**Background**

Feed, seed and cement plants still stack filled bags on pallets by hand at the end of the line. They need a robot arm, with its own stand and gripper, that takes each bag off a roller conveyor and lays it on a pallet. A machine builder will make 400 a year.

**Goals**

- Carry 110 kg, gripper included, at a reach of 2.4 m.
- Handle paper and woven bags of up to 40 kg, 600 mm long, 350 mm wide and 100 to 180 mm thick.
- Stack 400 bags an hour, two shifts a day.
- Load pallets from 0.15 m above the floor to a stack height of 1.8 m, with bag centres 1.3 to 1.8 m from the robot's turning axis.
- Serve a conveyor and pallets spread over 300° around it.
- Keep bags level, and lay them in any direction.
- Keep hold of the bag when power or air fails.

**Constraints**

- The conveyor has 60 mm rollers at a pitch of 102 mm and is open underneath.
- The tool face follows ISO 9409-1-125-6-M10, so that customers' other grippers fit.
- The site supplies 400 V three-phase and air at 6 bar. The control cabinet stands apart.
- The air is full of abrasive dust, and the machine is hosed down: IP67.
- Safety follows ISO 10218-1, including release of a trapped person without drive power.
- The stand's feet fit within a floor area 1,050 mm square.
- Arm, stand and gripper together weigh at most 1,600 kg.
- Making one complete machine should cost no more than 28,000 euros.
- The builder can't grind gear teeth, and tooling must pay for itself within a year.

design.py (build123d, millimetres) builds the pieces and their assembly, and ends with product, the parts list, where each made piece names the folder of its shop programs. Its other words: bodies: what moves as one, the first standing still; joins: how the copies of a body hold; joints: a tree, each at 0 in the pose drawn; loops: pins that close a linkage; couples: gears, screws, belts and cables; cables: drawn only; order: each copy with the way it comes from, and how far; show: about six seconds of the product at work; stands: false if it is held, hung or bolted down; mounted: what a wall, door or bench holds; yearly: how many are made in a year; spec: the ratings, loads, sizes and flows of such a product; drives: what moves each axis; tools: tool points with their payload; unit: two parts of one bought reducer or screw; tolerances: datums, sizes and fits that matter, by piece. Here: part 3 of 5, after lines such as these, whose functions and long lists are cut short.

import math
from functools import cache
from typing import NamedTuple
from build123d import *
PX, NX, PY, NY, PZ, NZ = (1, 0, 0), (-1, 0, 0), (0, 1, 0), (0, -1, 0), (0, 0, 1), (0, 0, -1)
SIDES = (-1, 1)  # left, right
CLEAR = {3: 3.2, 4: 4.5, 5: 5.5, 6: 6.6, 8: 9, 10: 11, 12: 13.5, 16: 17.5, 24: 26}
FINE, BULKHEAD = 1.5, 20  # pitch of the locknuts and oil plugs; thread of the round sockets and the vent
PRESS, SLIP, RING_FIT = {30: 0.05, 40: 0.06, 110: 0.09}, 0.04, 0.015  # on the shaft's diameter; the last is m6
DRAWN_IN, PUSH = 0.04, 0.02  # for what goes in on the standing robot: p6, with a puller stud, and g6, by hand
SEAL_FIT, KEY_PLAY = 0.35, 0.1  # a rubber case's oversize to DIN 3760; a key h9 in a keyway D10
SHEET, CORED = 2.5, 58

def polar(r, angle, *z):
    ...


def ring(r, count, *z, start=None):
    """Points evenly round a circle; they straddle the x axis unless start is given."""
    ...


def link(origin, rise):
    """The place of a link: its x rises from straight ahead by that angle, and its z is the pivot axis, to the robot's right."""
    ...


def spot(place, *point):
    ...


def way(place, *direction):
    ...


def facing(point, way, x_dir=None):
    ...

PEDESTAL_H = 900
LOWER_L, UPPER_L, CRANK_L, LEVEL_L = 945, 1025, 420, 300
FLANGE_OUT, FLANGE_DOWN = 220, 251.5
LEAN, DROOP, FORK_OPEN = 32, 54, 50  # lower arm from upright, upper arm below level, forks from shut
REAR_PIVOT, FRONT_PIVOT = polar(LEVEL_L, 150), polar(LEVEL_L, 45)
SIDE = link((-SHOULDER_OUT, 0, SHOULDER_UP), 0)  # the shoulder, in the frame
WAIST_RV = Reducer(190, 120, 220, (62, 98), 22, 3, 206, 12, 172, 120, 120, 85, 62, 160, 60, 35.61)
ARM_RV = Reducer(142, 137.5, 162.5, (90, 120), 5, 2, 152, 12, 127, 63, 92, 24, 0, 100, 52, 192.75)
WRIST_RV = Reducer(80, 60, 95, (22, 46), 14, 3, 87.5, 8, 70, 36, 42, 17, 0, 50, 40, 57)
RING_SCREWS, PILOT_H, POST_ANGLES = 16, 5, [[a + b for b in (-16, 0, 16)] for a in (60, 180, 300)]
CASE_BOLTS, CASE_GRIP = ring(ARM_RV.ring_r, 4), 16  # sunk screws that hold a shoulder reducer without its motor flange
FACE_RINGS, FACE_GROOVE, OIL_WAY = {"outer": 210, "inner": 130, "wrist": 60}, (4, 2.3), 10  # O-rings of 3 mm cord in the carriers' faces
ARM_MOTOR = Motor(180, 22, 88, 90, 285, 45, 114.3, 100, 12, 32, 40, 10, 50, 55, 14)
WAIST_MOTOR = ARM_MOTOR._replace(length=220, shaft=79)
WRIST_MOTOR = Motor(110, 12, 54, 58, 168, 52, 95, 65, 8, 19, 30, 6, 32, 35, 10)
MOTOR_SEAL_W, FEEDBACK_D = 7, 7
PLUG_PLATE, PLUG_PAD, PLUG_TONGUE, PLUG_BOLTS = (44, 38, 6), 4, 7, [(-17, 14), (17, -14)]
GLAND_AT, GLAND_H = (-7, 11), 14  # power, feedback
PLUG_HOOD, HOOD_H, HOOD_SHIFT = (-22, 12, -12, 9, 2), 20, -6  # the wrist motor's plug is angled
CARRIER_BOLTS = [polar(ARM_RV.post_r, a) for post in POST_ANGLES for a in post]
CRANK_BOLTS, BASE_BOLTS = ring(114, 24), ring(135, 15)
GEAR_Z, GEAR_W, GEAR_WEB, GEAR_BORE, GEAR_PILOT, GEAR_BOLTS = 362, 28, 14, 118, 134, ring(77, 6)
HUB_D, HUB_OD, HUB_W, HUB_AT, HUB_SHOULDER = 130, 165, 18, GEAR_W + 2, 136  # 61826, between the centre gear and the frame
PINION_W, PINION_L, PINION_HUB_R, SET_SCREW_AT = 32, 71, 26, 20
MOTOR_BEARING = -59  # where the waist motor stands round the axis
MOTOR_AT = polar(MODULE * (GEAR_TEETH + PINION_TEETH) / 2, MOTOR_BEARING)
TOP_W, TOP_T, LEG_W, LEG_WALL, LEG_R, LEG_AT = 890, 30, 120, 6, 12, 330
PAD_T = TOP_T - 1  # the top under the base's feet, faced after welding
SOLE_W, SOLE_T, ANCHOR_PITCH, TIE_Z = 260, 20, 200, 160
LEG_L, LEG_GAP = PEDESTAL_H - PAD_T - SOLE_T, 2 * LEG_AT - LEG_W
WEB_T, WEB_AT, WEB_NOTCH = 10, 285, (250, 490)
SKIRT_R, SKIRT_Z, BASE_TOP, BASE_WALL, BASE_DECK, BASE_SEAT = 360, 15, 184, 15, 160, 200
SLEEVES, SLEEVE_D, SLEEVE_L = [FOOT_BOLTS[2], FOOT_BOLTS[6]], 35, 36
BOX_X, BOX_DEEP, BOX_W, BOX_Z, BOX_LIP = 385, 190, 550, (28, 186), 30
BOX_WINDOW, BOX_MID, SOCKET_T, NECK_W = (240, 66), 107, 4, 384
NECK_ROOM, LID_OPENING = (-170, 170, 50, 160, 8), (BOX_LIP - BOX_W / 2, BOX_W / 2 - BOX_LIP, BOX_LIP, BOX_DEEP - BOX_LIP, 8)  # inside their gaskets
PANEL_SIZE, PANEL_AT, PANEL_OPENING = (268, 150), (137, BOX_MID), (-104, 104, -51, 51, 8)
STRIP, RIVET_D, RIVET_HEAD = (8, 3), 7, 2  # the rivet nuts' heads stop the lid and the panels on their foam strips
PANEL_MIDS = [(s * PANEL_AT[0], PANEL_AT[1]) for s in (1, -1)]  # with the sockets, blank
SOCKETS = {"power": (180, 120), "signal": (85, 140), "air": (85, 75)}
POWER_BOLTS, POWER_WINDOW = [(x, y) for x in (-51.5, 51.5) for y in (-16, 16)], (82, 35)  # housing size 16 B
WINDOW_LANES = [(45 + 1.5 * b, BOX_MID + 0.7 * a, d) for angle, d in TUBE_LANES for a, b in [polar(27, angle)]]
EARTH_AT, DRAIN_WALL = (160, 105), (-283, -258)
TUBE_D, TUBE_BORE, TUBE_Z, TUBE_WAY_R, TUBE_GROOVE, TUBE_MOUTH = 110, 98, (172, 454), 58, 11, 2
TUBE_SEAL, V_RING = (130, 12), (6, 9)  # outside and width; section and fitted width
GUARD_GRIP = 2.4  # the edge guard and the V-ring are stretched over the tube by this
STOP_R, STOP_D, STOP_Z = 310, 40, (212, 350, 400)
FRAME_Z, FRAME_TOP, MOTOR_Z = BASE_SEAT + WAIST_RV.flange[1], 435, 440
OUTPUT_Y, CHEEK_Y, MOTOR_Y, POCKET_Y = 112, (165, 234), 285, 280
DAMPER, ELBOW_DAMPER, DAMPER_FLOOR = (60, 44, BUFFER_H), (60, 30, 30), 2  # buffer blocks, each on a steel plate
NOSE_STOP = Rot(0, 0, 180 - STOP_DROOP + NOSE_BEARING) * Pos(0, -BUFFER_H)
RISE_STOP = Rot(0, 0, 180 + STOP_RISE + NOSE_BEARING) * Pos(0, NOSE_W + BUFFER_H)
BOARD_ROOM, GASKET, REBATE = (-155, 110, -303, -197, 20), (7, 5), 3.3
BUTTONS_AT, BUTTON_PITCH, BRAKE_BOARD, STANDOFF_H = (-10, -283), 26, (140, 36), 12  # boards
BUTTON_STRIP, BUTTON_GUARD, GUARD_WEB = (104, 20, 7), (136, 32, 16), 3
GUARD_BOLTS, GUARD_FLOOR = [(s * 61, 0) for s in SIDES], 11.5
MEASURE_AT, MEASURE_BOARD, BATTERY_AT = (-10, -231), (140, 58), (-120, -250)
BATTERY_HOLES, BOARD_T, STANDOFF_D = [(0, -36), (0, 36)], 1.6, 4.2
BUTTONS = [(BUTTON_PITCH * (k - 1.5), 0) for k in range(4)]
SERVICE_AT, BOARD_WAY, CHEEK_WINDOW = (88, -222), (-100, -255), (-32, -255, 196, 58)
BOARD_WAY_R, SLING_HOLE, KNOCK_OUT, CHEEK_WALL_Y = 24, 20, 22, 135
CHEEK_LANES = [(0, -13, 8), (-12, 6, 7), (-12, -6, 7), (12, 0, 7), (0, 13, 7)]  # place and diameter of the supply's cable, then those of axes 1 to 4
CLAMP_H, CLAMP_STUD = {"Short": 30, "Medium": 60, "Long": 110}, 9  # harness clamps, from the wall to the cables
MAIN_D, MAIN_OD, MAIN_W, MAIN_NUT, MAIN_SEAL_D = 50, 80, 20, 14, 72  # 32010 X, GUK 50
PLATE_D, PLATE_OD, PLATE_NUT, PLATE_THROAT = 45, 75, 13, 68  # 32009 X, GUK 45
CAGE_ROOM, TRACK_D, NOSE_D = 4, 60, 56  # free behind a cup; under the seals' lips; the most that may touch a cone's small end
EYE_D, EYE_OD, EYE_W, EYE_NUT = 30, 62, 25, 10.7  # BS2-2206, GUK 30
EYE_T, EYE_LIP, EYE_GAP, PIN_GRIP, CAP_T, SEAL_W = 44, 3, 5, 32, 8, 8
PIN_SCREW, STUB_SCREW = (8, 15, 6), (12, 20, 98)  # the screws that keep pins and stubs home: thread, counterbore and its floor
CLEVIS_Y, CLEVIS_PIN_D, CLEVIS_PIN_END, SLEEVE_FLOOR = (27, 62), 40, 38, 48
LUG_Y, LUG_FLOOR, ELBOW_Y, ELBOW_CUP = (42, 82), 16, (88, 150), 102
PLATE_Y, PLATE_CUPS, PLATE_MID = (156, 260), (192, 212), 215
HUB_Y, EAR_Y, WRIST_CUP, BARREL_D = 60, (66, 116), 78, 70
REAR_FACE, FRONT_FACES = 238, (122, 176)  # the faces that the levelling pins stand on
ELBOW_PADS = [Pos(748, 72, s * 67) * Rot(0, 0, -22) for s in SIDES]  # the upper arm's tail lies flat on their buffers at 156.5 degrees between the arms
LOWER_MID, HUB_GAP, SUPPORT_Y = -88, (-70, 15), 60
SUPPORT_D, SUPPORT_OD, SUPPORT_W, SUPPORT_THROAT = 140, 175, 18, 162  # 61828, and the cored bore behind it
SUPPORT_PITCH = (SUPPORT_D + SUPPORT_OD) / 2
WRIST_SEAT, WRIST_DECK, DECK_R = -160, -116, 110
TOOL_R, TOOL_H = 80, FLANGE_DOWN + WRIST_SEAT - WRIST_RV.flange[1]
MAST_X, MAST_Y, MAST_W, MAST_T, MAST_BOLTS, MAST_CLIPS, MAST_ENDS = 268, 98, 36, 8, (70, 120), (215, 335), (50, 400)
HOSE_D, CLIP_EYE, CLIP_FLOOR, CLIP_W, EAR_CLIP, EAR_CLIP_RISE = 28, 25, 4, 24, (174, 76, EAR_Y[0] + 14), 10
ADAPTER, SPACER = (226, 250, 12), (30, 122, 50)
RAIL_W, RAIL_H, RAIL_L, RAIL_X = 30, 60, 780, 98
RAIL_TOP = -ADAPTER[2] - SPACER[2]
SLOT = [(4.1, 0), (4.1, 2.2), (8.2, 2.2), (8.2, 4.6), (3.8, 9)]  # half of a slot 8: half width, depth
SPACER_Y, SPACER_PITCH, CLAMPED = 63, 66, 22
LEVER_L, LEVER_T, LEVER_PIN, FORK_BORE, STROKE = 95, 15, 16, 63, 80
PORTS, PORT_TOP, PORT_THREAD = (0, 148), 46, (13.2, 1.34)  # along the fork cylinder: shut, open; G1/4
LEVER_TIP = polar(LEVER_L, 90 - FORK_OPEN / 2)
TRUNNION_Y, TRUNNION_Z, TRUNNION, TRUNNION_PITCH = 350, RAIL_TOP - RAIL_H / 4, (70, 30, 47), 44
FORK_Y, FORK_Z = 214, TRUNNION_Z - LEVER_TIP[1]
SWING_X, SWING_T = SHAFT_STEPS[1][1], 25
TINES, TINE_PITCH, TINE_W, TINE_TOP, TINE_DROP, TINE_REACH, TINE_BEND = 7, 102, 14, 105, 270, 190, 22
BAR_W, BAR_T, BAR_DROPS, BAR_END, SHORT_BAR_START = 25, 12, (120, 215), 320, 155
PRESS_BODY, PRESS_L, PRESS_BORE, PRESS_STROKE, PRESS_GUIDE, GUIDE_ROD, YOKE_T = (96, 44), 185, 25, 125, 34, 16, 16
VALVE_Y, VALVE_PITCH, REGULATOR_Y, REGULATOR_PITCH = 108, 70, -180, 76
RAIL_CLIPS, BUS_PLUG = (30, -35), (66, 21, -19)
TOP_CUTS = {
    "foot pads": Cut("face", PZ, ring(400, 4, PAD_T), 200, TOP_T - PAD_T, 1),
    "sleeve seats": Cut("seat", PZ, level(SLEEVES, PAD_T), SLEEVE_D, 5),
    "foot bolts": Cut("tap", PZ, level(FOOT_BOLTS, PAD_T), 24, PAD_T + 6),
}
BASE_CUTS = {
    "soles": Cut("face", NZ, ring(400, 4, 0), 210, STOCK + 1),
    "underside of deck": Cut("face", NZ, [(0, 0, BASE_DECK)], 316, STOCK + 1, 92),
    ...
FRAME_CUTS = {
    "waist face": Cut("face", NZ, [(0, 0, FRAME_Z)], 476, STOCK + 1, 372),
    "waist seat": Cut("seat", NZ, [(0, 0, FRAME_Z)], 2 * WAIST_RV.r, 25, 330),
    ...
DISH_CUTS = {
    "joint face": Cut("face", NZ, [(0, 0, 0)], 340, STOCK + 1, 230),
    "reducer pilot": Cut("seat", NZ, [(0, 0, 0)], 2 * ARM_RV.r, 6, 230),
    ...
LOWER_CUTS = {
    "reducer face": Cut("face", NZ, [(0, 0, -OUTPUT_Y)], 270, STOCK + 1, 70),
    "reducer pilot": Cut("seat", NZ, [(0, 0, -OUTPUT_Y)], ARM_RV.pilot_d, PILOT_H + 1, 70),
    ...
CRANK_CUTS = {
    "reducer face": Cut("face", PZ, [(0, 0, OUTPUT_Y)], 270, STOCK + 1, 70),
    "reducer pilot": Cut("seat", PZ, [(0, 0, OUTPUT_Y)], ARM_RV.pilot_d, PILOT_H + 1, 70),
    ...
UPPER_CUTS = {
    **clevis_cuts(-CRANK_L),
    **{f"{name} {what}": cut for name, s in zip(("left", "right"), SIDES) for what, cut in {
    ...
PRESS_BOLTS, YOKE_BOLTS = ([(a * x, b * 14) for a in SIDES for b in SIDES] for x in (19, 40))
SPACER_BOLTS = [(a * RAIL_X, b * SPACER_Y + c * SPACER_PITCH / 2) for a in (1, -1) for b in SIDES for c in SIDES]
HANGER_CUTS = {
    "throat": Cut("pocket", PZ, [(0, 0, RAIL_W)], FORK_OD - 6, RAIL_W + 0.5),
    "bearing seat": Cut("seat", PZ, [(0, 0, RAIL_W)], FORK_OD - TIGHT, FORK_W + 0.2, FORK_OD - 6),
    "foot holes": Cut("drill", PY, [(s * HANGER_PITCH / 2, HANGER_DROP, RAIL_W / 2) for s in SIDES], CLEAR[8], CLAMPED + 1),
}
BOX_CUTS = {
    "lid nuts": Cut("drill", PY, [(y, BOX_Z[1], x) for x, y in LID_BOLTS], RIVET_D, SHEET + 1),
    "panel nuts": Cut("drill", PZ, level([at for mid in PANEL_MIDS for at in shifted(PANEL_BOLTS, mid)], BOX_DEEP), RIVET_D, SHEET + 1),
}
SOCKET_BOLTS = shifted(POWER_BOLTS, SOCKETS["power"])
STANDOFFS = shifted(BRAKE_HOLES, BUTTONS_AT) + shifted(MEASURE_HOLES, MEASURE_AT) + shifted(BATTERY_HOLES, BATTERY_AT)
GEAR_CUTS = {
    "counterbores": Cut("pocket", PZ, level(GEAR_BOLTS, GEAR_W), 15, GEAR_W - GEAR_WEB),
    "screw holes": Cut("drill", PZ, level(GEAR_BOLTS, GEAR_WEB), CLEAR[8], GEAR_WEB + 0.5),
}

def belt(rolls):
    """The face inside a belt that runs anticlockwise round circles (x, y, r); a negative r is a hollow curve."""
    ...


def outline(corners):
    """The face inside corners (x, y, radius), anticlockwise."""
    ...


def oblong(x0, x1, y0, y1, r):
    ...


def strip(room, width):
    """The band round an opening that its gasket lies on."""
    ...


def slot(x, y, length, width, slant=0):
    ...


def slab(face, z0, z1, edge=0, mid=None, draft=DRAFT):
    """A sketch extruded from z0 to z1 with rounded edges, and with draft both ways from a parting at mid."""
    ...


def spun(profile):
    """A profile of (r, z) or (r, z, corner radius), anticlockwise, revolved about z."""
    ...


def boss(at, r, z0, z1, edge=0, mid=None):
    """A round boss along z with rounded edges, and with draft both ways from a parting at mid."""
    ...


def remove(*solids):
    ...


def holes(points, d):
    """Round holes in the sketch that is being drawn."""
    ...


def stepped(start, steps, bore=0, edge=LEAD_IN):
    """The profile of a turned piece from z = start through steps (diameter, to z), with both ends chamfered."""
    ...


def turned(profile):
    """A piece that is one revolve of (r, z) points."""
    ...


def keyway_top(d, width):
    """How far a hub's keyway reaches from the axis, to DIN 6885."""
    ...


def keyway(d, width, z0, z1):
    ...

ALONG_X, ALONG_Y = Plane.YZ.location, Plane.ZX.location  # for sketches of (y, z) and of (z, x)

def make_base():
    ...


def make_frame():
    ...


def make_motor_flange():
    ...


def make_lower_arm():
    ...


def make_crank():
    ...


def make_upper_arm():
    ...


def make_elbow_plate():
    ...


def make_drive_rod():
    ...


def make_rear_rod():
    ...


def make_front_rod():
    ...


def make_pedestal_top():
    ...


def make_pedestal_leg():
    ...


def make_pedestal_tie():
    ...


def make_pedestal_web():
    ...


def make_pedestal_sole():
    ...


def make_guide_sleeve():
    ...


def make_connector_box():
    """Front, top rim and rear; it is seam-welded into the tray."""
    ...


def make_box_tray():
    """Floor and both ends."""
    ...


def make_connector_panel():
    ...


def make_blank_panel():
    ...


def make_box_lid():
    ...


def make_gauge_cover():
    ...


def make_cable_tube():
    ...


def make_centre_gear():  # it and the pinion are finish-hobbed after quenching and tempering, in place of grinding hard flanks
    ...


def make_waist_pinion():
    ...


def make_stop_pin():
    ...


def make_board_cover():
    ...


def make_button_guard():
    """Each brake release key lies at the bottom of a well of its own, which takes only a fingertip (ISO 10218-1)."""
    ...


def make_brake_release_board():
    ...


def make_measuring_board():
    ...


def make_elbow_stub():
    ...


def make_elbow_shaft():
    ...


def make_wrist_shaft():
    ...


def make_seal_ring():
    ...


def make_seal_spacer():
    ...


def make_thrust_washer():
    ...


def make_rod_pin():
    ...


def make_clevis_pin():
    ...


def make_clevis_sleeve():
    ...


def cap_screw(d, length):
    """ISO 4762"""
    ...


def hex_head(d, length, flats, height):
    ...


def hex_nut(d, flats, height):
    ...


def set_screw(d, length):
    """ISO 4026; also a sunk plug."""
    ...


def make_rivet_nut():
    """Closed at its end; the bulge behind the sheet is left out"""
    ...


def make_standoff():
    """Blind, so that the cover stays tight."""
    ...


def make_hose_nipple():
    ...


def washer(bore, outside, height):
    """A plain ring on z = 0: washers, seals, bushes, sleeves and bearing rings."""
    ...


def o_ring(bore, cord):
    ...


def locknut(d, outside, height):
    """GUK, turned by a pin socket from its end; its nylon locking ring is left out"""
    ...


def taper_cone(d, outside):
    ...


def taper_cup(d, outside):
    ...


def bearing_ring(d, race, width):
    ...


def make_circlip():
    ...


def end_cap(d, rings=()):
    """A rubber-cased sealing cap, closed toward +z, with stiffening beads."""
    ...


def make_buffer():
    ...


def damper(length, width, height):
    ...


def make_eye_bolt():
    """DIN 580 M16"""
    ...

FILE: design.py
# Reducers: heights of their insides as shares of the length; their teeth and needles are left out
RV_PLATE, RV_BEARING, RV_DISCS, RV_DISC, RV_HOLD, RV_SPUR = 0.2, 0.1, (0.32, 0.48), 0.14, (0.64, 0.8), (0.83, 0.93)


def rv_posts(rv, grow=0):
    """The three posts that join the carrier's plates through the discs."""
    return [belt([(*polar(rv.post_r, a), rv.r / 12 + grow) for a in post]) for post in POST_ANGLES]


def seal_groove(rv):
    """Height of the O-ring on the case's spigot."""
    return rv.flange[1] + 0.4 * rv.spigot


@cache
def reducer_case(rv):
    pin_r, (low, high) = rv.r / 45, (rv.length * RV_DISCS[0], rv.length * (RV_DISCS[1] + RV_DISC))
    with BuildPart() as part:
        add(spun(stepped(rv.length / 25, [(2 * rv.r - SLIP, rv.flange[0]), (2 * rv.flange_r, rv.flange[1]), (2 * rv.r - SLIP, rv.flange[1] + rv.spigot)], 2 * rv.bore_r)))
        remove(*[boss(at, CLEAR[rv.screw] / 2, *rv.flange) for at in ring(rv.ring_r, RING_SCREWS)])
        remove(Pos(0, 0, seal_groove(rv) - 0.7 * rv.cord) * washer(2 * rv.r - 1.55 * rv.cord, 2 * rv.r, 1.4 * rv.cord))
        add([boss(at, pin_r, low, high) for at in ring(rv.bore_r, rv.pins)])
        if rv is ARM_RV:
            remove(*[boss(at, d / 2, rv.flange[0] + floor, rv.flange[1]) for at in CASE_BOLTS for d, floor in ((CLEAR[8], 0), (14, CASE_GRIP))])
    return part.part


def reducer_carrier(rv, bolts, d, depth, *rings):
    plate, (hold, top), seat_r = rv.length * RV_PLATE, (rv.length * k for k in RV_HOLD), rv.bore_r - rv.r / 10
    with BuildPart() as part:
        add(spun(stepped(-PILOT_H, [(rv.pilot_d - SLIP, 0), (2 * rv.bore_r - 1, plate), (2 * seat_r, plate + rv.length * RV_BEARING)])))
        add([slab(post, plate, hold) for post in rv_posts(rv)])
        add(boss((0, 0), seat_r, hold, top))
        remove(*[boss(at, rv.r / 10, plate, top) for at in ring(rv.crank_r, 3, start=0)])
        remove(boss((0, 0), (rv.hub_r if rv.hollow_r else rv.pinion_r) + 0.1, hold + 2, top))
        if rv is not ARM_RV:  # the upright ones drain through their middle
            remove(boss((0, 0), rv.hollow_r or OIL_WAY / 2, -PILOT_H, top))
        remove(*[boss(at, d / 2, 0, depth) for at in bolts], *[washer(FACE_RINGS[name] - 1, FACE_RINGS[name] - 1 + 2 * FACE_GROOVE[0], FACE_GROOVE[1]) for name in rings])
    return part.part


@cache
def cycloid_disc(rv):
    tip, lobes = rv.bore_r - rv.r / 45 - 0.2, rv.pins - 1
    with BuildPart() as part:
        with BuildSketch():
            with BuildLine():
                Spline([polar(tip - rv.r / 40 * (k % 2), 180 * k / lobes) for k in range(2 * lobes)], periodic=True)
            make_face()
            holes(ring(rv.crank_r, 3, start=0), rv.r / 3.5)
            holes([(0, 0)], 2 * (rv.hollow_r or rv.pinion_r) + 4)
            add(rv_posts(rv, 2), mode=Mode.SUBTRACT)
        extrude(amount=rv.length * RV_DISC)
    return part.part


@cache
def crankshaft(rv):
    with BuildPart() as part:
        add(boss((0, 0), rv.r / 10 - 0.05, rv.length * RV_PLATE, rv.length))
        add([boss((s * 0.8, 0), rv.r / 7 - 0.9, rv.length * k, rv.length * (k + RV_DISC)) for s, k in zip(SIDES, RV_DISCS)])
        add(boss((0, 0), rv.crank_r - rv.pinion_r - 0.3, *(rv.length * k for k in RV_SPUR)))
    return part.part


def reducer_bearing(rv):
    return washer(2 * (rv.bore_r - rv.r / 10) + 0.1, 2 * rv.bore_r, rv.length * RV_BEARING)


def input_gear(rv, motor, top, screw):
    with BuildPart() as part:
        add(spun(stepped(rv.length * RV_HOLD[0] + 2.5, [(2 * rv.pinion_r, top - motor.shaft - 3), (2 * rv.hub_r, top - 9)])))
        remove(boss((0, 0), motor.shaft_d / 2, top - motor.shaft, top))
        keyway(motor.shaft_d, motor.key, top - motor.shaft, top)
        remove(ALONG_X * boss((0, top - SET_SCREW_AT), screw / 2, -rv.hub_r, 0))
    return part.part


def make_waist_input_tube():
    rv, top = WAIST_RV, GEAR_Z - BASE_SEAT
    d, collar = 2 * rv.hub_r, rv.length * RV_HOLD[1] + 0.1
    steps = [(d, collar), (d + 12, collar + 3.4), (2 * rv.pinion_r, rv.length * RV_SPUR[1] + 2), (d, top), (GEAR_PILOT - PUSH, top + PILOT_H)]
    with BuildPart() as part:
        add(spun(stepped(rv.length * RV_HOLD[0] + 2.2, steps, 2 * rv.hollow_r)))
        remove(*[boss(at, 4, top - 20, top) for at in GEAR_BOLTS])
    return part.part


def motor_levels(m):
    """Along the motor: start and end of the stack, outside of the rear shield, and the joint of the cover."""
    joint = m.length - m.cover
    return m.flange + 8, joint - m.square / 4 - 8, joint - m.square / 6, joint


def octagon(flats, corners):
    side = corners * math.sqrt(2) - flats
    return outline([(*spot(Rot(0, 0, a), flats, s * side)[:2], 6) for a in (0, 90, 180, 270) for s in SIDES])


@cache
def motor_housing(m):
    start, end, shield, joint = motor_levels(m)
    with BuildPart() as part:
        add(slab(octagon(m.square / 2, m.circle_r + 1.2 * m.screw), 0, m.flange))
        add(slab(octagon(m.flats, m.corners), m.flange, joint))
        remove(*[boss(at, 1.5 * m.screw, m.flange, joint) for at in ring(m.corners + 1.2 * m.screw, 4)])  # flutes over its screws
        if m is ARM_MOTOR:
            add(facing((2 - m.flats, 0, start + 35), NX) * washer(10, 26, 10))  # lifting boss
        add(spun(stepped(-8, [(m.spigot_d - SLIP, -6), (m.spigot_d - 3.2, -3), (m.spigot_d - SLIP, 0)])))
        remove(*[boss(at, CLEAR[m.screw] / 2, 0, m.flange) for at in ring(m.circle_r, 4)])
        race = m.shaft_d + 4
        remove(spun([(0, -8), (m.seal_d / 2, -8), (m.seal_d / 2, 0), (race, 0), (race, m.flange), (m.flats - 9, m.flange), (m.flats - 9, end + 8), (race, end + 8),
                     (race, shield), (m.flats - 9, shield), (m.flats - 9, joint), (0, joint)]))
    return part.part


def cover_flats(m):
    return m.flats + 6 * (m is WRIST_MOTOR)


def socket_face(m):
    """On the motor's cover, with z out of it."""
    return Pos(cover_flats(m) + PLUG_PAD, 0, m.cover / 2) * ALONG_X


def plug_plate():
    return oblong(*(s * size / 2 for size in PLUG_PLATE[:2] for s in SIDES), 4)


def plug_tongue(play=0):
    """One corner is cut off, so that it goes in one way only."""
    w, h = 12 + play, 8 + play
    return outline([(-w, -h, 2), (w, -h, 2), (w, h - 6, 1), (w - 6, h, 1), (-w, h, 2)])


@cache
def motor_cover(m):
    with BuildPart() as part:
        add(slab(octagon(cover_flats(m), m.corners), 0, m.cover, 2))
        remove(slab(octagon(m.flats - 5, m.corners - 10), 0, m.cover - 4))
        for at in ring(m.corners - 3, 4):  # its four screws, sunk in the corners
            remove(boss(at, 5.5, m.cover - 14, m.cover))
        add([boss(at, 3, m.cover - 14, m.cover - 9) for at in ring(m.corners - 4, 4)])
        with Locations(socket_face(m)):
            add(slab(plug_plate(), -PLUG_PAD - 2, 0))
            remove(slab(plug_tongue(0.2), -PLUG_TONGUE, 0), *[boss(at, 2, -8, 0) for at in PLUG_BOLTS])
    return part.part


def gland_face(angled):
    """On a motor's plug, with z out of it."""
    return facing((HOOD_SHIFT, PLUG_HOOD[2], PLUG_PLATE[2] + HOOD_H / 2), NY, PX) if angled else Pos(0, 0, PLUG_PLATE[2])


def motor_plug(m, angled=False):
    """With a gland for each of its two cables."""
    plate, glands = PLUG_PLATE[2], list(zip(GLAND_AT, (m.cable_d, FEEDBACK_D)))
    with BuildPart() as part:
        add([slab(plug_plate(), 0, plate), slab(plug_tongue(), -PLUG_TONGUE, 0)])
        if angled:
            add(slab(oblong(*PLUG_HOOD), plate, plate + HOOD_H))
        with Locations(gland_face(angled)):
            add([boss((x, 0), d / 2 + 3.5, -1, GLAND_H, 1.5, -1) for x, d in glands])
            remove(*[boss((x, 0), d / 2, 0, GLAND_H) for x, d in glands])
        remove(*[boss(at, CLEAR[4] / 2, 0, plate) for at in PLUG_BOLTS])
    return part.part


def motor_seal(m):
    return washer(m.shaft_d + 3, m.seal_d, MOTOR_SEAL_W)


def motor_stator(m):
    start, end, _, _ = motor_levels(m)
    return washer(2 * m.rotor_r + 1.4, 2 * (m.flats - 9), end - start)


@cache
def motor_rotor(m):
    start, end, _, joint = motor_levels(m)
    with BuildPart() as part:
        add(spun(stepped(-m.shaft, [(m.shaft_d - SLIP / 2, -9), (m.shaft_d + 3, start), (2 * m.rotor_r, end), (m.shaft_d + 3, joint), (16, joint + 16)], edge=0.5)))
        add(ALONG_X * slab(slot(0, -m.shaft / 2 - 5, m.shaft - 12, m.key - KEY_PLAY, 90), 0, keyway_top(m.shaft_d, m.key) - 0.3))
        if m is WAIST_MOTOR:
            remove(boss((0, 0), 6, -m.shaft, 28 - m.shaft))
    return part.part


def motor_bearing(m):
    return washer(m.shaft_d + 3.06, 2 * m.shaft_d + 8, m.square / 12)


def motor_brake(m):
    return washer(m.shaft_d + 3.4, 1.45 * m.flats, m.square / 6)


def make_resolver():
    return turned([(20, 0), (26, 0), (26, 16), (8.3, 16), (8.3, 1), (20, 1)])


def make_power_socket():
    """With the floor cable's hood and its locking levers."""
    with BuildPart() as part:
        with BuildSketch():
            RectangleRounded(113, 43, 4)
            holes(POWER_BOLTS, CLEAR[4])
        extrude(amount=SOCKET_T)
        add(slab(oblong(-40, 40, -16.5, 16.5, 3), -14, 20, 2))
        add(Plane.XZ * slab(outline([(-46, 18, 4), (46, 18, 4), (46, 100, 12), (5, 100, 12), (-46, 60, 12)]), -21.5, 21.5, 3))
        add([ALONG_Y * boss((32, x), 6, -28, 28, 2) for x in (-28, 28)])
        add(boss((24, 0), 17, 95, 128, 3))
    return part.part


def make_round_socket():
    return turned(stepped(-14, [(BULKHEAD, 0), (28, SOCKET_T), (22, 34)]))


def make_earth_lug():
    with BuildPart() as part:
        with BuildSketch():
            add(belt([(0, 0, 6.5), (0, 16, 4)]))
            holes([(0, 0)], CLEAR[6])
        extrude(amount=1)
        add(boss((0, 16), 3.5, 0, 14))
    return part.part


def make_entry_grommet():
    half_w, half_h = (size / 2 + 1 for size in BOX_WINDOW)
    with BuildPart() as part:
        add(slab(oblong(-half_w, half_w, BOX_MID - half_h, BOX_MID + half_h, 21), -16, 0, 1.5))
        remove(*[boss((x, y), d / 2, -16, 0) for x, y, d in WINDOW_LANES])
    return part.part


def gasket(room, size):
    with BuildPart() as part:
        extrude(strip(room, size[0]), size[1], NZ)
    return part.part


def make_edge_guard():
    """Along z from the tube's rim, with a round nose for the cables."""
    inner, outer = TUBE_BORE / 2, (TUBE_D - GUARD_GRIP) / 2
    with BuildPart() as part:
        add(spun([(inner - 3, -12, 1), (inner, -12), (inner, 0), (outer, 0), (outer, -8), (outer + 3, -8), (outer + 3, 7, 3), (inner - 3, 7, 8)]))
    return part.part


def make_v_ring():
    """Stretched over the tube; its lip presses on the back of the shaft seal and keeps dust and water off it."""
    (section, width), r = V_RING, (TUBE_D - GUARD_GRIP) / 2
    return turned([(r, 3), (r + section + 2, -0.3), (r + section + 2, 1), (r + 2.5, 3.5), (r + section, 3.5), (r + section, width), (r, width)])


def harness_clamp(height):
    """A rubber-lined clamp on a stud; the cables run along x."""
    with BuildPart() as part:
        add([spun(stepped(-CLAMP_STUD, [(8, height - 24), (13, height)])), ALONG_X * boss((0, height), 15, -10, 10, 1)])
        remove(ALONG_X * boss((0, height), 11.3, -10, 10))
    return part.part


def make_button_strip():
    with BuildPart() as part:
        add(slab(slot(0, 0, *BUTTON_STRIP[:2]), -BUTTON_STRIP[2], 0, 2, 0))
        add([boss(at, 4, 0, STANDOFF_H - 5.6) for at in BUTTONS])
    return part.part


def make_grommet():
    with BuildPart() as part:
        add(spun(stepped(-20, [(2 * BOARD_WAY_R + 2, 0), (2 * BOARD_WAY_R + 8, 3)], edge=1.5)))
        remove(*[boss((x, y), d / 2, -20, 3) for x, y, d in CHEEK_LANES])
    return part.part


def make_battery():
    with BuildPart() as part:
        with BuildSketch():
            SlotOverall(82, 14, rotation=90)
            holes(BATTERY_HOLES, CLEAR[3])
        extrude(amount=BOARD_T)
        add(slab(oblong(-17, 17, -28, 28, 5), 0, 19, 2))
    return part.part


def make_hose_clip():
    """A hinged holder whose rib grips the conduit's corrugation, with its screw under the conduit."""
    with BuildPart() as part:
        with BuildSketch(Plane.YZ):
            add(oblong(-11, 11, 0, CLIP_EYE, 0))
            with Locations((0, CLIP_EYE)):
                Circle(HOSE_D / 2 + 4)
                Circle(HOSE_D / 2, mode=Mode.SUBTRACT)
        extrude(amount=CLIP_W / 2, both=True)
        remove(boss((0, 0), CLEAR[6] / 2, 0, CLIP_FLOOR), boss((0, 0), 5.5, CLIP_FLOOR, 2 * CLIP_EYE))
    return part.part


def slot_nut(d):
    with BuildPart() as part:
        with BuildSketch(Plane.XZ):
            Polygon(*[(s * a, -b) for s in SIDES for a, b in [(3.9, 0.6), (3.9, SLOT[1][1]), (7.8, SLOT[1][1]), (7.8, 4.4), (3.9, 8.3)][::s]], align=None)
        extrude(amount=10, both=True)
        remove(boss((0, 0), d / 2, -10, 0))
    return part.part


def make_rail_cap():
    with BuildPart() as part:
        with BuildSketch():
            RectangleRounded(RAIL_W, RAIL_H, 2)
        extrude(amount=4)
        barbs = [point for z in (-9, -6, -3) for point in ((3, z), (3.38, z + 2), (3.38, z + 3))]
        add([Pos(0, s * RAIL_W / 2) * spun([(0, -9), *barbs, (0, 0)]) for s in SIDES])
    return part.part


def make_fork_cylinder():
    """Along z from its trunnions; the rod leaves toward -z."""
    reach = RAIL_X - RAIL_W / 2 - TRUNNION[2]
    with BuildPart() as part:
        add(spun(stepped(-22, [(45, -15), (70, 15), (67, 135), (70, 162), (22, 170)], edge=2)))
        add([ALONG_X * boss((0, 0), 12, 0.2 - reach, reach - 0.2), ALONG_X * boss((0, 0), 8 - SLIP, -reach - 15, reach + 15)])
        add([ALONG_Y * boss((z, 0), 9, 32, PORT_TOP, 1) for z in PORTS])
        remove(boss((0, 0), 10.05, -22, 20), boss((0, 0), FORK_BORE / 2, 20, 45 + STROKE))
        remove(ALONG_Y * boss((PORTS[0], 0), PORT_THREAD[0] / 2, PORT_TOP - 11, PORT_TOP))
    return part.part


def make_check_valve():
    """On the port that shuts the fork: it lets that air out only while the other port is fed. Hose toward -x, pilot toward +x"""
    with BuildPart() as part:
        add([hex_head(PORT_THREAD[0], 8, 17, 5), boss((0, 0), 9.5, 5, 34, 1)])
        add([ALONG_X * boss((0, 14), 6, -22, 0, 1), ALONG_X * boss((0, 27), 4.5, 0, 18, 1)])
    return part.part


def make_fork_piston():
    """With its rod, nut and ISO 8140 clevis, run out."""
    pin = FORK_Y - LEVER_TIP[0] - TRUNNION_Y
    with BuildPart() as part:
        add(spun(stepped(pin + 40, [(26, pin + 72), (20, 20), (FORK_BORE - 0.1, 45)])))
        add(ALONG_X * slab(oblong(-LEVER_PIN, LEVER_PIN, pin - 19, pin + 48, 6), -LEVER_PIN, LEVER_PIN))
        remove(slab(oblong(-LEVER_PIN / 2, LEVER_PIN / 2, -20, 20, 0), pin - 20, pin + 32), ALONG_X * boss((0, pin), LEVER_PIN / 2, -20, 20))
    return part.part


def make_piston_pin():
    return turned(stepped(-24, [(LEVER_PIN - SLIP, -17.62), (12, -16.27), (LEVER_PIN - SLIP, LEVER_PIN), (22, 20)]))


def make_pin_clip():
    """DIN 6799 12"""
    with BuildPart() as part:
        with BuildSketch():
            Circle(11.5)
            holes([(0, 0)], 12)
            with Locations((8, 0)):
                Rectangle(16, 10.4, mode=Mode.SUBTRACT)
        extrude(amount=1.3)
    return part.part


def press_section():
    return oblong(*(s * size / 2 for size in PRESS_BODY for s in SIDES), 4)


def make_press_cylinder():
    with BuildPart() as part:
        add(slab(press_section(), -PRESS_L, 0))
        remove(boss((0, 0), PRESS_BORE / 2, -30 - PRESS_STROKE, -18), boss((0, 0), 5.05, -PRESS_L, -20))
        remove(*[boss(at, 3, -18, 0) for at in PRESS_BOLTS], *[boss((s * PRESS_GUIDE, 0), GUIDE_ROD / 2, -PRESS_L, -4) for s in SIDES])
    return part.part


def make_press_piston():
    """With its two guide rods and the yoke."""
    yoke = -PRESS_L - 2
    with BuildPart() as part:
        add(spun(stepped(yoke - 2, [(10, -30), (PRESS_BORE - 0.1, -18)])))
        add([boss((s * PRESS_GUIDE, 0), (GUIDE_ROD - SLIP) / 2, yoke, -6) for s in SIDES])
        add(slab(press_section(), -PRESS_L - YOKE_T, yoke))
        remove(*[boss(at, 3, -PRESS_L - YOKE_T, yoke) for at in YOKE_BOLTS])
    return part.part


def hung_box(slices):
    """A valve terminal or junction box that hangs under the adapter plate and stands out toward +y."""
    with BuildPart() as part:
        add(slab(oblong(-52, 52, -22, 30, 4), -38, 0, 2))
        with GridLocations(96 / slices, 0, slices, 1):
            add(slab(oblong(2 - 48 / slices, 48 / slices - 2, 20, 42, 3), -35, -3, 1))
        add(ALONG_X * boss(BUS_PLUG[1:], 7, 46, BUS_PLUG[0], 1))
        remove(*[boss((s * VALVE_PITCH / 2, 0), 3, -14, 0) for s in SIDES])
    return part.part


def make_air_regulator():
    with BuildPart() as part:
        with BuildSketch():
            RectangleRounded(RAIL_W, 100, 4)
            holes([(0, s * REGULATOR_PITCH / 2) for s in SIDES], CLEAR[8])
        extrude(amount=4)
        add(slab(oblong(-20, 20, -22, 22, 5), 4, 62, 3))
        add([boss((0, 0), 16, 60, 88, 4), ALONG_X * boss((0, 46), 26, 18, 40, 3)])
    return part.part


# ---- Places
FLIP = Rot(180, 0, 0)
ROBOT = Pos(0, 0, PEDESTAL_H)
SHOULDER = ROBOT * SIDE
LOWER = link(spot(SHOULDER), 90 - LEAN)
CRANK = link(spot(SHOULDER), 180 - DROOP)
UPPER = link(spot(LOWER, LOWER_L), -DROOP)
PLATE = link(spot(UPPER), 0)
WRIST = link(spot(UPPER, UPPER_L), 0)
DRIVE_ROD = link(spot(CRANK, CRANK_L, 0, -EYE_T / 2), 90 - LEAN)
REAR_ROD = link(spot(SHOULDER, *REAR_PIVOT, REAR_FACE + EYE_GAP), 90 - LEAN)
FRONT_ROD = link(spot(PLATE, *FRONT_PIVOT, FRONT_FACES[0] + EYE_GAP), -DROOP)
TOOL = Pos(spot(WRIST, FLANGE_OUT, -FLANGE_DOWN))
BOX = ROBOT * Pos(BOX_X, 0, 0) * ALONG_X
PANEL = BOX * Pos(0, 0, BOX_DEEP + RIVET_HEAD)
COVER = SHOULDER * Pos(0, 0, -POCKET_Y - SHEET)
GUARD = COVER * Pos(*BUTTONS_AT) * FLIP
GROMMET = SHOULDER * Pos(*BOARD_WAY, -CHEEK_WALL_Y)
NIPPLES = [ROBOT * facing(BASE_CUTS["drain port"].points[0], NZ), ROBOT * facing((DRAIN_WALL[1], *BASE_CUTS["drain"].points[0][1:]), PX)]
MAST = WRIST * Pos(MAST_X, 0, MAST_Y) * ALONG_X

WAIST_DRIVE = ROBOT * Pos(0, 0, BASE_SEAT)
ARM_DRIVES = [SHOULDER * FLIP * Pos(0, 0, OUTPUT_Y), SHOULDER * Pos(0, 0, OUTPUT_Y)]
ARM_CARRIERS = [LOWER * FLIP * Pos(0, 0, OUTPUT_Y), CRANK * Pos(0, 0, OUTPUT_Y)]
WRIST_DRIVE = TOOL * Pos(0, 0, TOOL_H)
GEAR = ROBOT * Pos(0, 0, GEAR_Z) * Rot(0, 0, MOTOR_BEARING)
WAIST_ROTOR = ROBOT * Pos(*MOTOR_AT, MOTOR_Z) * Rot(0, 0, MOTOR_BEARING)
PINION = WAIST_ROTOR * Pos(0, 0, -PINION_L - 9)
WAIST_MOTORS = [WAIST_ROTOR * Rot(0, 0, -90)]
ARM_MOTORS = [facing(spot(SHOULDER, 0, 0, s * MOTOR_Y), (0, s, 0), NZ) for s in SIDES]
WRIST_MOTORS = [facing(spot(WRIST, FLANGE_OUT, WRIST_DECK), PZ, PX)]
MAIN_MOTORS = [(WAIST_MOTORS[0], WAIST_MOTOR), *((p, ARM_MOTOR) for p in ARM_MOTORS)]
MOTOR_PLUGS = [p * Pos(0, 0, m.length - m.cover) * socket_face(m) for p, m in [*MAIN_MOTORS, (WRIST_MOTORS[0], WRIST_MOTOR)]]
ARM_INPUT, WRIST_INPUT = (ARM_RV, ARM_MOTOR, MOTOR_Y - OUTPUT_Y, 8), (WRIST_RV, WRIST_MOTOR, FLANGE_DOWN + WRIST_DECK - TOOL_H, 4)
DISHES = [p * Pos(0, 0, ARM_RV.flange[1]) for p in ARM_DRIVES]

# Taper bearings, from the cup's shoulder outward: elbow and wrist, left and right; the elbow plate's inner and outer
TAPERS = [place * turn * Pos(0, 0, cup) for place, cup in ((UPPER, ELBOW_CUP), (WRIST, WRIST_CUP)) for turn in (FLIP, Pos())]
PLATE_TAPERS = [UPPER * Pos(0, 0, PLATE_CUPS[0]) * FLIP, UPPER * Pos(0, 0, PLATE_CUPS[1])]
# Levelling pins, from the collar's seat outward: frame, elbow plate rear and front, wrist
ROD_PINS = [SHOULDER * Pos(*REAR_PIVOT, REAR_FACE), PLATE * Pos(*REAR_PIVOT, REAR_FACE), PLATE * Pos(*FRONT_PIVOT, FRONT_FACES[1]) * FLIP, WRIST * Pos(*FRONT_PIVOT, FRONT_FACES[0])]
CLEVISES = [CRANK * Pos(CRANK_L, 0), UPPER * Pos(-CRANK_L, 0)]
EYES = [p * Pos(0, 0, EYE_GAP + EYE_LIP) for p in ROD_PINS] + [p * Pos(0, 0, -EYE_W / 2) for p in CLEVISES]
THRUSTS = ROD_PINS + [p * turn * Pos(0, 0, -CLEVIS_Y[0]) for p in CLEVISES for turn in (Pos(), FLIP)]

# Buffer blocks: for the crank, on the lower arm and on the frame; on the two arms' backs; under the stretched elbow; at axis 3's upper end
DAMPERS = [place * facing(at, cut.way, along) for place, cut, along in (
    (LOWER, LOWER_CUTS["buffer"], PX), (ROBOT, FRAME_CUTS["crank buffer"], way(SIDE * NOSE_STOP, *PX)), (LOWER, LOWER_CUTS["rod buffer"], PX), (UPPER, UPPER_CUTS["buffer"], PX),
    (LOWER, LOWER_CUTS["elbow buffers"], way(ELBOW_PADS[0], *PX)), (ROBOT, FRAME_CUTS["rise buffer"], way(SIDE * RISE_STOP, *PX))) for at in cut.points]

# Harness clamps, with x along the cables: body, place and size
CLAMPS = {name: (body, place * facing(cut.points[k], way, along) * Pos(0, 0, CLAMP_STUD * (way != cut.way)), size) for name, body, place, cut, k, way, along, size in (
    ("left motor", "frame", ROBOT, FRAME_CUTS["cheek harness clamps"], 0, PX, NY, "Short"),
    ("waist motor", "frame", ROBOT, FRAME_CUTS["cheek harness clamps"], 1, PX, NY, "Short"),
    ("right motor", "frame", ROBOT, FRAME_CUTS["floor harness clamps"], 1, PZ, PY, "Medium"),
    ("shoulder", "frame", ROBOT, FRAME_CUTS["floor harness clamps"], 0, PZ, NX, "Long"),
    ("lower arm", "lower arm", LOWER, LOWER_CUTS["harness clamp"], 0, PY, PX, "Medium"),
    ("upper arm", "upper arm", UPPER, UPPER_CUTS["harness clamp"], 0, PY, PX, "Medium"))}

HALVES = [TOOL, TOOL * Rot(0, 0, 180)]  # the gripper is the same turned half round
RAILS = [half * facing((RAIL_X, 0, RAIL_TOP - RAIL_H / 2), NY, PX) for half in HALVES]
SPACERS = [TOOL * Pos(a * RAIL_X, b * SPACER_Y, RAIL_TOP) for a in (1, -1) for b in SIDES]
HANGERS = [half * facing((RAIL_X + RAIL_W / 2, s * FORK_Y, FORK_Z), NX, NY) for half in HALVES for s in SIDES]
TRUNNIONS = [half * facing((RAIL_X - RAIL_W / 2, s * TRUNNION_Y, TRUNNION_Z), NX, NY) for half in HALVES for s in SIDES]
FORKS = [half * Pos(0, FORK_Y, FORK_Z) * ALONG_X * Rot(0, 0, FORK_OPEN) for half in HALVES]
SWINGS = [fork * Pos(0, 0, z) for fork in FORKS for z in (SWING_X, -SWING_X - SWING_T)]
CYLINDERS = [half * facing((0, TRUNNION_Y, TRUNNION_Z), PY, NX) for half in HALVES]
PRESS_TOP = TOOL * Pos(0, 0, -ADAPTER[2])
PRESS_FOOT = PRESS_TOP * Pos(0, 0, -PRESS_L - YOKE_T)
REGULATOR = TOOL * Pos(-RAIL_X, REGULATOR_Y, RAIL_TOP)
BAR_X = (TINE_W + BAR_T) / 2

# Slot nuts, on the rail's face with the slot along their y
SPACER_NUTS = [TOOL * Pos(*p, RAIL_TOP) for p in SPACER_BOLTS]
HANGER_NUTS = [p * facing(at, NY, PZ) for p in HANGERS for at in HANGER_CUTS["foot holes"].points]
TRUNNION_NUTS = [p * Pos(s * TRUNNION_PITCH / 2, 0) * Rot(0, 0, 90) for p in TRUNNIONS for s in SIDES]
REGULATOR_NUTS = [REGULATOR * Pos(0, s * REGULATOR_PITCH / 2) for s in SIDES]
CLIP_NUTS = [TOOL * facing((-RAIL_X - RAIL_W / 2, y, TRUNNION_Z), NX, PZ) for y in RAIL_CLIPS]
# Holders of the gripper's conduit, with x along it: on the mast, in the wrist's ear, on the front rail
HOSE_CLIPS = [*(MAST * Pos(x, 0, MAST_T) for x in MAST_CLIPS), WRIST * facing(EAR_CLIP, NZ, polar(1, EAR_CLIP_RISE, 0)), *(p * Rot(0, 0, -90) for p in CLIP_NUTS)]
CHECK_VALVES = [p * facing((0, PORT_TOP, PORTS[0]), PY, PZ) for p in CYLINDERS]


def over(place, cut, lift=0):
    """Places above the holes of a cut, with z out of the metal."""
    return [place * facing(point, cut.way) * Pos(0, 0, lift) for point in cut.points]


def up(places, *heights):
    return [place * Pos(0, 0, z) for place in places for z in heights]


def at_each(places, piece):
    return [place * piece for place in places]


def clamps(size):
    return [place * harness_clamp(CLAMP_H[size]) for _, place, its_size in CLAMPS.values() if its_size == size]


def on_shafts(motors, m, d):
    """The set screws of the input gears."""
    return [p * facing((SLIP / 4 - m.shaft_d / 2 - d, 0, -SET_SCREW_AT), NX) * set_screw(d, d) for p in motors]


def face_rings(carriers, name):
    return at_each(up(carriers, FACE_GROOVE[1] / 2), o_ring(FACE_RINGS[name], 3))


def crank_places(carriers, rv):
    return [p * Pos(*at) for p in carriers for at in ring(rv.crank_r, 3, start=0)]


def disc_places(carriers, rv):
    return up(carriers, *(rv.length * k for k in RV_DISCS))


def race_places(cases, rv):
    return up(cases, rv.length * RV_PLATE, rv.length * RV_HOLD[0])


def shield_places(place, m):
    return up([place], 0, motor_levels(m)[2] - m.square / 12)


if __name__ == "__main__":
    assembly = Compound(children=[
        ROBOT * Pos(0, 0, -PAD_T) * make_pedestal_top(),  # Pedestal top-1
        *at_each([Rot(0, 0, a) * Pos(-LEG_AT, -LEG_AT, SOLE_T) for a in (0, 90, 180, 270)], make_pedestal_leg()),  # Pedestal leg
        *at_each([Rot(0, 0, a) * Pos(-LEG_AT, -LEG_AT) for a in (0, 90, 180, 270)], make_pedestal_sole()),  # Pedestal sole
        *at_each([facing((-LEG_GAP / 2, s * LEG_AT, TIE_Z), PX, NZ) for s in SIDES], make_pedestal_tie()),  # Pedestal tie
        *at_each([Pos(s * WEB_AT - WEB_T / 2, 0, SOLE_T) * ALONG_X for s in SIDES], make_pedestal_web()),  # Pedestal web
        *at_each([ROBOT * Pos(*p, -TOP_CUTS["sleeve seats"].depth) for p in SLEEVES], make_guide_sleeve()),  # Guide sleeve
        ROBOT * make_base(),  # Base-1
        *at_each(over(ROBOT, BASE_CUTS["foot spot faces"]), washer(25, 44, 4)),  # Foot washer
        *at_each(over(ROBOT, BASE_CUTS["foot spot faces"], 4), hex_head(24, 80, 36, 15)),  # Foot bolt
        over(ROBOT, BASE_CUTS["lifting holes"])[3] * make_eye_bolt(),  # Eye bolt-1
        *at_each(over(ROBOT, BASE_CUTS["gauge cover"]), make_gauge_cover()),  # Gauge cover
        *at_each(over(ROBOT, BASE_CUTS["gauge cover"], SHEET), cap_screw(6, 12)),  # Gauge screw
        *at_each(NIPPLES, make_hose_nipple()),  # Drain nipple
        BOX * make_entry_grommet(),  # Entry grommet-1
        BOX * make_connector_box(),  # Connector box-1
        BOX * make_box_tray(),  # Box tray-1
        BOX * Pos(0, 0, GASKET[1] - REBATE) * gasket(NECK_ROOM, GASKET),  # Neck gasket-1
        BOX * Plane.XZ.offset(-BOX_Z[1]).location * gasket(LID_OPENING, STRIP),  # Lid gasket-1
        *at_each([BOX * Pos(*at, BOX_DEEP + STRIP[1]) for at in PANEL_MIDS], gasket(PANEL_OPENING, STRIP)),  # Panel gasket
        *at_each([p for cut in BOX_CUTS.values() for p in over(BOX, cut)], make_rivet_nut()),  # Rivet nut
        BOX * Pos(*EARTH_AT, SHEET) * make_earth_lug(),  # Earth lug-1
        *at_each(over(ROBOT, BASE_CUTS["earth"], SHEET + 1), cap_screw(6, 12)),  # Earth screw
        *at_each(over(ROBOT, BASE_CUTS["box screws"], SHEET), cap_screw(8, 16)),  # Box screw
        PANEL * make_connector_panel(),  # Connector panel-1
        PANEL * Pos(*PANEL_MIDS[1]) * make_blank_panel(),  # Blank panel-1
        *at_each(over(BOX, BOX_CUTS["panel nuts"], RIVET_HEAD + SHEET), cap_screw(5, 16)),  # Panel screw
        PANEL * Pos(*SOCKETS["power"], SHEET) * make_power_socket(),  # Power socket-1
        PANEL * Pos(*SOCKETS["signal"], SHEET) * make_round_socket(),  # Signal socket-1
        PANEL * Pos(*SOCKETS["air"], SHEET) * make_round_socket(),  # Air coupling-1
        *at_each([PANEL * Pos(*p, SHEET + SOCKET_T) for p in SOCKET_BOLTS], cap_screw(4, 12)),  # Socket screw
        *at_each([PANEL * Pos(*p) * FLIP for p in SOCKET_BOLTS], hex_nut(4, 7, 3.2) + washer(4, 6.4, 5)),  # Socket nut
        *at_each([PANEL * Pos(*SOCKETS[name]) * FLIP for name in ("signal", "air")] + [COVER * Pos(*SERVICE_AT, SHEET)], hex_nut(BULKHEAD, 24, 5)),  # Bulkhead nut
        ROBOT * Pos(BOX_X, 0, BOX_Z[1] + RIVET_HEAD) * make_box_lid(),  # Box lid-1
        *at_each(over(BOX, BOX_CUTS["lid nuts"], RIVET_HEAD + SHEET), cap_screw(5, 16)),  # Lid screw
        ROBOT * Pos(0, 0, TUBE_Z[0]) * make_cable_tube(),  # Cable tube-1
        ROBOT * Pos(0, 0, TUBE_Z[1]) * make_edge_guard(),  # Edge guard-1
        ROBOT * Pos(0, 0, TUBE_Z[0] + TUBE_GROOVE) * o_ring(105, 3),  # Tube O-ring-1
        WAIST_DRIVE * reducer_case(WAIST_RV),  # Waist reducer case-1
        WAIST_DRIVE * reducer_carrier(WAIST_RV, BASE_BOLTS, 16, 26, "outer"),  # Waist reducer carrier-1
        *at_each(disc_places([WAIST_DRIVE], WAIST_RV), cycloid_disc(WAIST_RV)),  # Waist cycloid disc
        *at_each(crank_places([WAIST_DRIVE], WAIST_RV), crankshaft(WAIST_RV)),  # Waist eccentric shaft
        *at_each(race_places([WAIST_DRIVE], WAIST_RV), reducer_bearing(WAIST_RV)),  # Waist main bearing
        WAIST_DRIVE * Rot(0, 0, MOTOR_BEARING) * make_waist_input_tube(),  # Waist input tube-1
        *at_each(up([WAIST_DRIVE], seal_groove(WAIST_RV)), o_ring(375, 3)),  # Waist O-ring
        *at_each([ROBOT * Pos(*p, BASE_DECK) * FLIP for p in BASE_BOLTS], cap_screw(16, 60)),  # Base screw
        *at_each(over(ROBOT, FRAME_CUTS["waist ring"], WAIST_RV.flange[1] - WAIST_RV.flange[0]), cap_screw(12, 60)),  # Waist ring screw
        GEAR * make_centre_gear(),  # Centre gear-1
        *at_each(over(GEAR, GEAR_CUTS["screw holes"]), cap_screw(8, 30)),  # Gear screw
        GEAR * Pos(0, 0, HUB_AT) * bearing_ring(HUB_D, 72, HUB_W),  # Gear bearing inner ring-1
        GEAR * Pos(0, 0, HUB_AT) * bearing_ring(HUB_OD, 72.05, HUB_W),  # Gear bearing outer ring-1
        PINION * make_waist_pinion(),  # Waist pinion-1
        PINION * FLIP * washer(13, 42, 8),  # Pinion washer-1
        PINION * FLIP * Pos(0, 0, 8) * cap_screw(12, 30),  # Pinion screw-1
        ROBOT * make_frame(),  # Frame-1
        ROBOT * Pos(0, 0, FRAME_TOP - TUBE_SEAL[1]) * washer(TUBE_D, TUBE_SEAL[0] + SEAL_FIT, TUBE_SEAL[1]),  # Tube seal-1
        ROBOT * Pos(0, 0, FRAME_TOP) * make_v_ring(),  # V-ring-1
        ROBOT * Pos(-STOP_R, 0) * make_stop_pin(),  # Stop pin-1
        ROBOT * Pos(-STOP_R, 0, STOP_Z[0]) * washer(STOP_D - 0.8, 50, STOP_Z[1] - STOP_Z[0]),  # Stop buffer sleeve-1
        *at_each(over(ROBOT, FRAME_CUTS["forward buffer"]) + over(ROBOT, FRAME_CUTS["backward buffer"]), make_buffer()),  # Shoulder buffer
        *at_each(WAIST_MOTORS, motor_housing(WAIST_MOTOR)),  # Waist motor housing
        *at_each(up(WAIST_MOTORS, motor_levels(WAIST_MOTOR)[0]), motor_stator(WAIST_MOTOR)),  # Waist stator
        WAIST_ROTOR * motor_rotor(WAIST_MOTOR),  # Waist rotor-1
        *at_each(shield_places(WAIST_ROTOR, WAIST_MOTOR), motor_bearing(WAIST_MOTOR)),  # Waist rotor bearing
        *at_each(up(WAIST_MOTORS, -8), motor_seal(WAIST_MOTOR)),  # Waist motor seal
        *at_each(up(WAIST_MOTORS, motor_levels(WAIST_MOTOR)[2]), motor_brake(WAIST_MOTOR)),  # Waist brake
        *at_each(up(WAIST_MOTORS, motor_levels(WAIST_MOTOR)[3]), make_resolver()),  # Waist resolver
        *at_each(up(WAIST_MOTORS, motor_levels(WAIST_MOTOR)[3]), motor_cover(WAIST_MOTOR)),  # Waist motor cover
        *at_each(ARM_DRIVES, reducer_case(ARM_RV)),  # Arm reducer case
        *at_each([p * Pos(*at, ARM_RV.flange[0] + CASE_GRIP) for p in ARM_DRIVES for at in CASE_BOLTS], cap_screw(8, 30)),  # Reducer screw
        ARM_CARRIERS[0] * reducer_carrier(ARM_RV, CARRIER_BOLTS, CLEAR[16], ARM_RV.length, "outer", "inner"),  # Lower arm carrier-1
        ARM_CARRIERS[1] * reducer_carrier(ARM_RV, CRANK_BOLTS, 10, 22),  # Crank carrier-1
        *at_each(disc_places(ARM_CARRIERS, ARM_RV), cycloid_disc(ARM_RV)),  # Arm cycloid disc
        *at_each(crank_places(ARM_CARRIERS, ARM_RV), crankshaft(ARM_RV)),  # Arm eccentric shaft
        *at_each(race_places(ARM_DRIVES, ARM_RV), reducer_bearing(ARM_RV)),  # Arm main bearing
        *at_each(up(ARM_MOTORS, OUTPUT_Y - MOTOR_Y), input_gear(*ARM_INPUT)),  # Arm input gear
        *on_shafts(ARM_MOTORS, ARM_MOTOR, 8),  # Arm gear screw
        *face_rings([WAIST_DRIVE, ARM_CARRIERS[0]], "outer"),  # Carrier O-ring
        *face_rings(ARM_CARRIERS[:1], "inner"),  # Inner carrier O-ring
        *at_each(up(ARM_DRIVES, seal_groove(ARM_RV)), o_ring(280, 2)),  # Arm O-ring
        *at_each(over(LOWER, LOWER_CUTS["carrier bolts"], ARM_RV.length * RV_HOLD[1]), cap_screw(16, 130)),  # Lower arm screw
        *at_each(over(CRANK, CRANK_CUTS["carrier holes"]), cap_screw(10, 50)),  # Crank screw
        *at_each(DISHES, make_motor_flange()),  # Motor flange
        *at_each([q for p in DISHES for q in over(p, DISH_CUTS["ring holes"])], cap_screw(12, 60)),  # Arm ring screw
        *at_each([over(p, DISH_CUTS["oil plugs"])[k] for k, p in enumerate(DISHES)] + over(ROBOT, FRAME_CUTS["oil filler"]) + over(ROBOT, FRAME_CUTS["level plug"]),
                 hex_head(16, 10, 22, 9)),  # Filler plug
        *at_each([over(p, DISH_CUTS["oil plugs"])[1 - k] for k, p in enumerate(DISHES)] + over(ROBOT, FRAME_CUTS["upper drain"]) + over(ROBOT, BASE_CUTS["drain"]),
                 hex_head(16, 10, 27, 18)),  # Drain plug
        *at_each(ARM_MOTORS, motor_housing(ARM_MOTOR)),  # Arm motor housing
        *at_each(up(ARM_MOTORS, motor_levels(ARM_MOTOR)[0]), motor_stator(ARM_MOTOR)),  # Arm stator
        *at_each(ARM_MOTORS, motor_rotor(ARM_MOTOR)),  # Arm rotor
        *at_each([q for p in ARM_MOTORS for q in shield_places(p, ARM_MOTOR)], motor_bearing(ARM_MOTOR)),  # Arm rotor bearing
        *at_each(up(ARM_MOTORS, -8), motor_seal(ARM_MOTOR)),  # Arm motor seal
        *at_each(up(ARM_MOTORS, motor_levels(ARM_MOTOR)[2]), motor_brake(ARM_MOTOR)),  # Arm brake
        *at_each(up(ARM_MOTORS, motor_levels(ARM_MOTOR)[3]), make_resolver()),  # Arm resolver
        *at_each(up(ARM_MOTORS, motor_levels(ARM_MOTOR)[3]), motor_cover(ARM_MOTOR)),  # Arm motor cover
        *at_each(up(WAIST_MOTORS + ARM_MOTORS, -4.5), o_ring(111, 2)),  # Motor O-ring
        *at_each([p * Pos(*at, m.flange) for p, m in MAIN_MOTORS for at in ring(m.circle_r, 4)], cap_screw(12, 40)),  # Motor screw
        COVER * make_board_cover(),  # Board cover-1
        *at_each(over(ROBOT, FRAME_CUTS["cover screws"], SHEET), cap_screw(5, 10)),  # Cover screw
        *at_each([COVER * Pos(*p) for p in STANDOFFS] + [GUARD * Pos(*p, -SHEET) for p in GUARD_BOLTS], make_standoff()),  # Standoff
        COVER * Pos(*BUTTONS_AT, STANDOFF_H + BOARD_T) * FLIP * make_brake_release_board(),  # Brake release board-1
        COVER * Pos(*MEASURE_AT, STANDOFF_H) * make_measuring_board(),  # Measuring board-1
        COVER * Pos(*BATTERY_AT, STANDOFF_H) * make_battery(),  # Backup battery-1
        *at_each([COVER * Pos(*p, STANDOFF_H + BOARD_T) for p in STANDOFFS], cap_screw(3, 8)),  # Board screw
        COVER * Pos(*BUTTONS_AT) * make_button_strip(),  # Button strip-1
        GUARD * make_button_guard(),  # Button guard-1
        *at_each([GUARD * Pos(*p, GUARD_FLOOR) for p in GUARD_BOLTS], cap_screw(3, 8)),  # Guard screw
        COVER * Pos(*SERVICE_AT) * FLIP * turned(stepped(-10, [(BULKHEAD, 0), (24, 7)])),  # Vent-1
        COVER * Pos(0, 0, SHEET + REBATE) * gasket(BOARD_ROOM, GASKET),  # Cover gasket-1
        GROMMET * make_grommet(),  # Harness grommet-1
        *clamps("Short"),  # Short harness clamp
        *clamps("Medium"),  # Medium harness clamp
        *clamps("Long"),  # Long harness clamp
        LOWER * make_lower_arm(),  # Lower arm-1
        LOWER * Pos(0, 0, SUPPORT_Y - SUPPORT_W) * washer(SUPPORT_PITCH + 0.06, SUPPORT_OD, SUPPORT_W),  # Support bearing outer ring-1
        CRANK * Pos(0, 0, SUPPORT_Y - SUPPORT_W) * washer(SUPPORT_D, SUPPORT_PITCH, SUPPORT_W),  # Support bearing inner ring-1
        *at_each(DAMPERS[:2] + DAMPERS[6:], damper(*DAMPER)),  # Crank buffer
        *at_each(DAMPERS[2:4], damper(*DAMPER)),  # Arm buffer
        *at_each(DAMPERS[4:6], damper(*ELBOW_DAMPER)),  # Elbow buffer
        *at_each(up(DAMPERS, DAMPER_FLOOR), cap_screw(6, 12)),  # Buffer screw
        CRANK * make_crank(),  # Crank-1
        UPPER * make_upper_arm(),  # Upper arm-1
        UPPER * FLIP * make_elbow_stub(),  # Elbow stub-1
        UPPER * make_elbow_shaft(),  # Elbow shaft-1
        *at_each(up([UPPER * FLIP, UPPER], STUB_SCREW[2]), cap_screw(12, 70)),  # Stub screw
        UPPER * Pos(UPPER_L, 0) * FLIP * make_wrist_shaft(),  # Wrist shaft-1
        UPPER * Pos(UPPER_L, 0) * make_seal_ring(),  # Seal ring-1
        UPPER * make_seal_spacer(),  # Seal spacer-1
        *at_each(TAPERS, taper_cone(MAIN_D, MAIN_OD)),  # Taper bearing cone
        *at_each(TAPERS, taper_cup(MAIN_D, MAIN_OD)),  # Taper bearing cup
        *at_each(up(TAPERS, MAIN_W), locknut(MAIN_D, 70, MAIN_NUT)),  # Shaft locknut
        *at_each(up(TAPERS, -SEAL_W - CAGE_ROOM), washer(TRACK_D, MAIN_SEAL_D + SEAL_FIT, SEAL_W)),  # Shaft seal
        *at_each(PLATE_TAPERS, taper_cone(PLATE_D, PLATE_OD)),  # Plate bearing cone
        *at_each(PLATE_TAPERS, taper_cup(PLATE_D, PLATE_OD)),  # Plate bearing cup
        PLATE_TAPERS[1] * Pos(0, 0, MAIN_W) * locknut(PLATE_D, 65, PLATE_NUT),  # Plate locknut-1
        UPPER * Pos(0, 0, ELBOW_Y[1] - SEAL_W - 1) * washer(TRACK_D, MAIN_OD + SEAL_FIT, SEAL_W),  # Spacer seal-1
        UPPER * Pos(0, 0, PLATE_Y[0] + 1) * washer(TRACK_D, PLATE_OD + SEAL_FIT, SEAL_W),  # Plate seal-1
        UPPER * FLIP * Pos(0, 0, ELBOW_Y[1] - CAP_T) * end_cap(MAIN_OD, (32, 18)),  # Elbow cap-1
        UPPER * Pos(0, 0, PLATE_Y[1] - CAP_T) * end_cap(PLATE_OD, (30, 17)),  # Plate cap-1
        *at_each(up([WRIST * FLIP, WRIST], EAR_Y[1] - CAP_T), end_cap(MAIN_OD)),  # Wrist cap
        PLATE * make_elbow_plate(),  # Elbow plate-1
        DRIVE_ROD * make_drive_rod(),  # Drive rod-1
        REAR_ROD * make_rear_rod(),  # Rear rod-1
        FRONT_ROD * make_front_rod(),  # Front rod-1
        *at_each(ROD_PINS, make_rod_pin()),  # Rod pin
        *at_each(up(ROD_PINS, PIN_SCREW[2]), cap_screw(8, 50)),  # Pin screw
        *at_each(CLEVISES, make_clevis_pin()),  # Clevis pin
        *at_each(CLEVISES, make_clevis_sleeve()),  # Clevis sleeve
        *at_each(up(CLEVISES, SLEEVE_FLOOR), cap_screw(12, 30)),  # Clevis screw
        *at_each(THRUSTS, make_thrust_washer()),  # Thrust washer
        *at_each(EYES, bearing_ring(EYE_D, 21, EYE_W)),  # Eye bearing inner ring
        *at_each(EYES, bearing_ring(EYE_OD, 21.05, EYE_W)),  # Eye bearing outer ring
        *at_each(up(EYES, EYE_W + 0.05), make_circlip()),  # Circlip
        *at_each(up(EYES[:4], EYE_W), locknut(EYE_D, 45, EYE_NUT)),  # Pin locknut
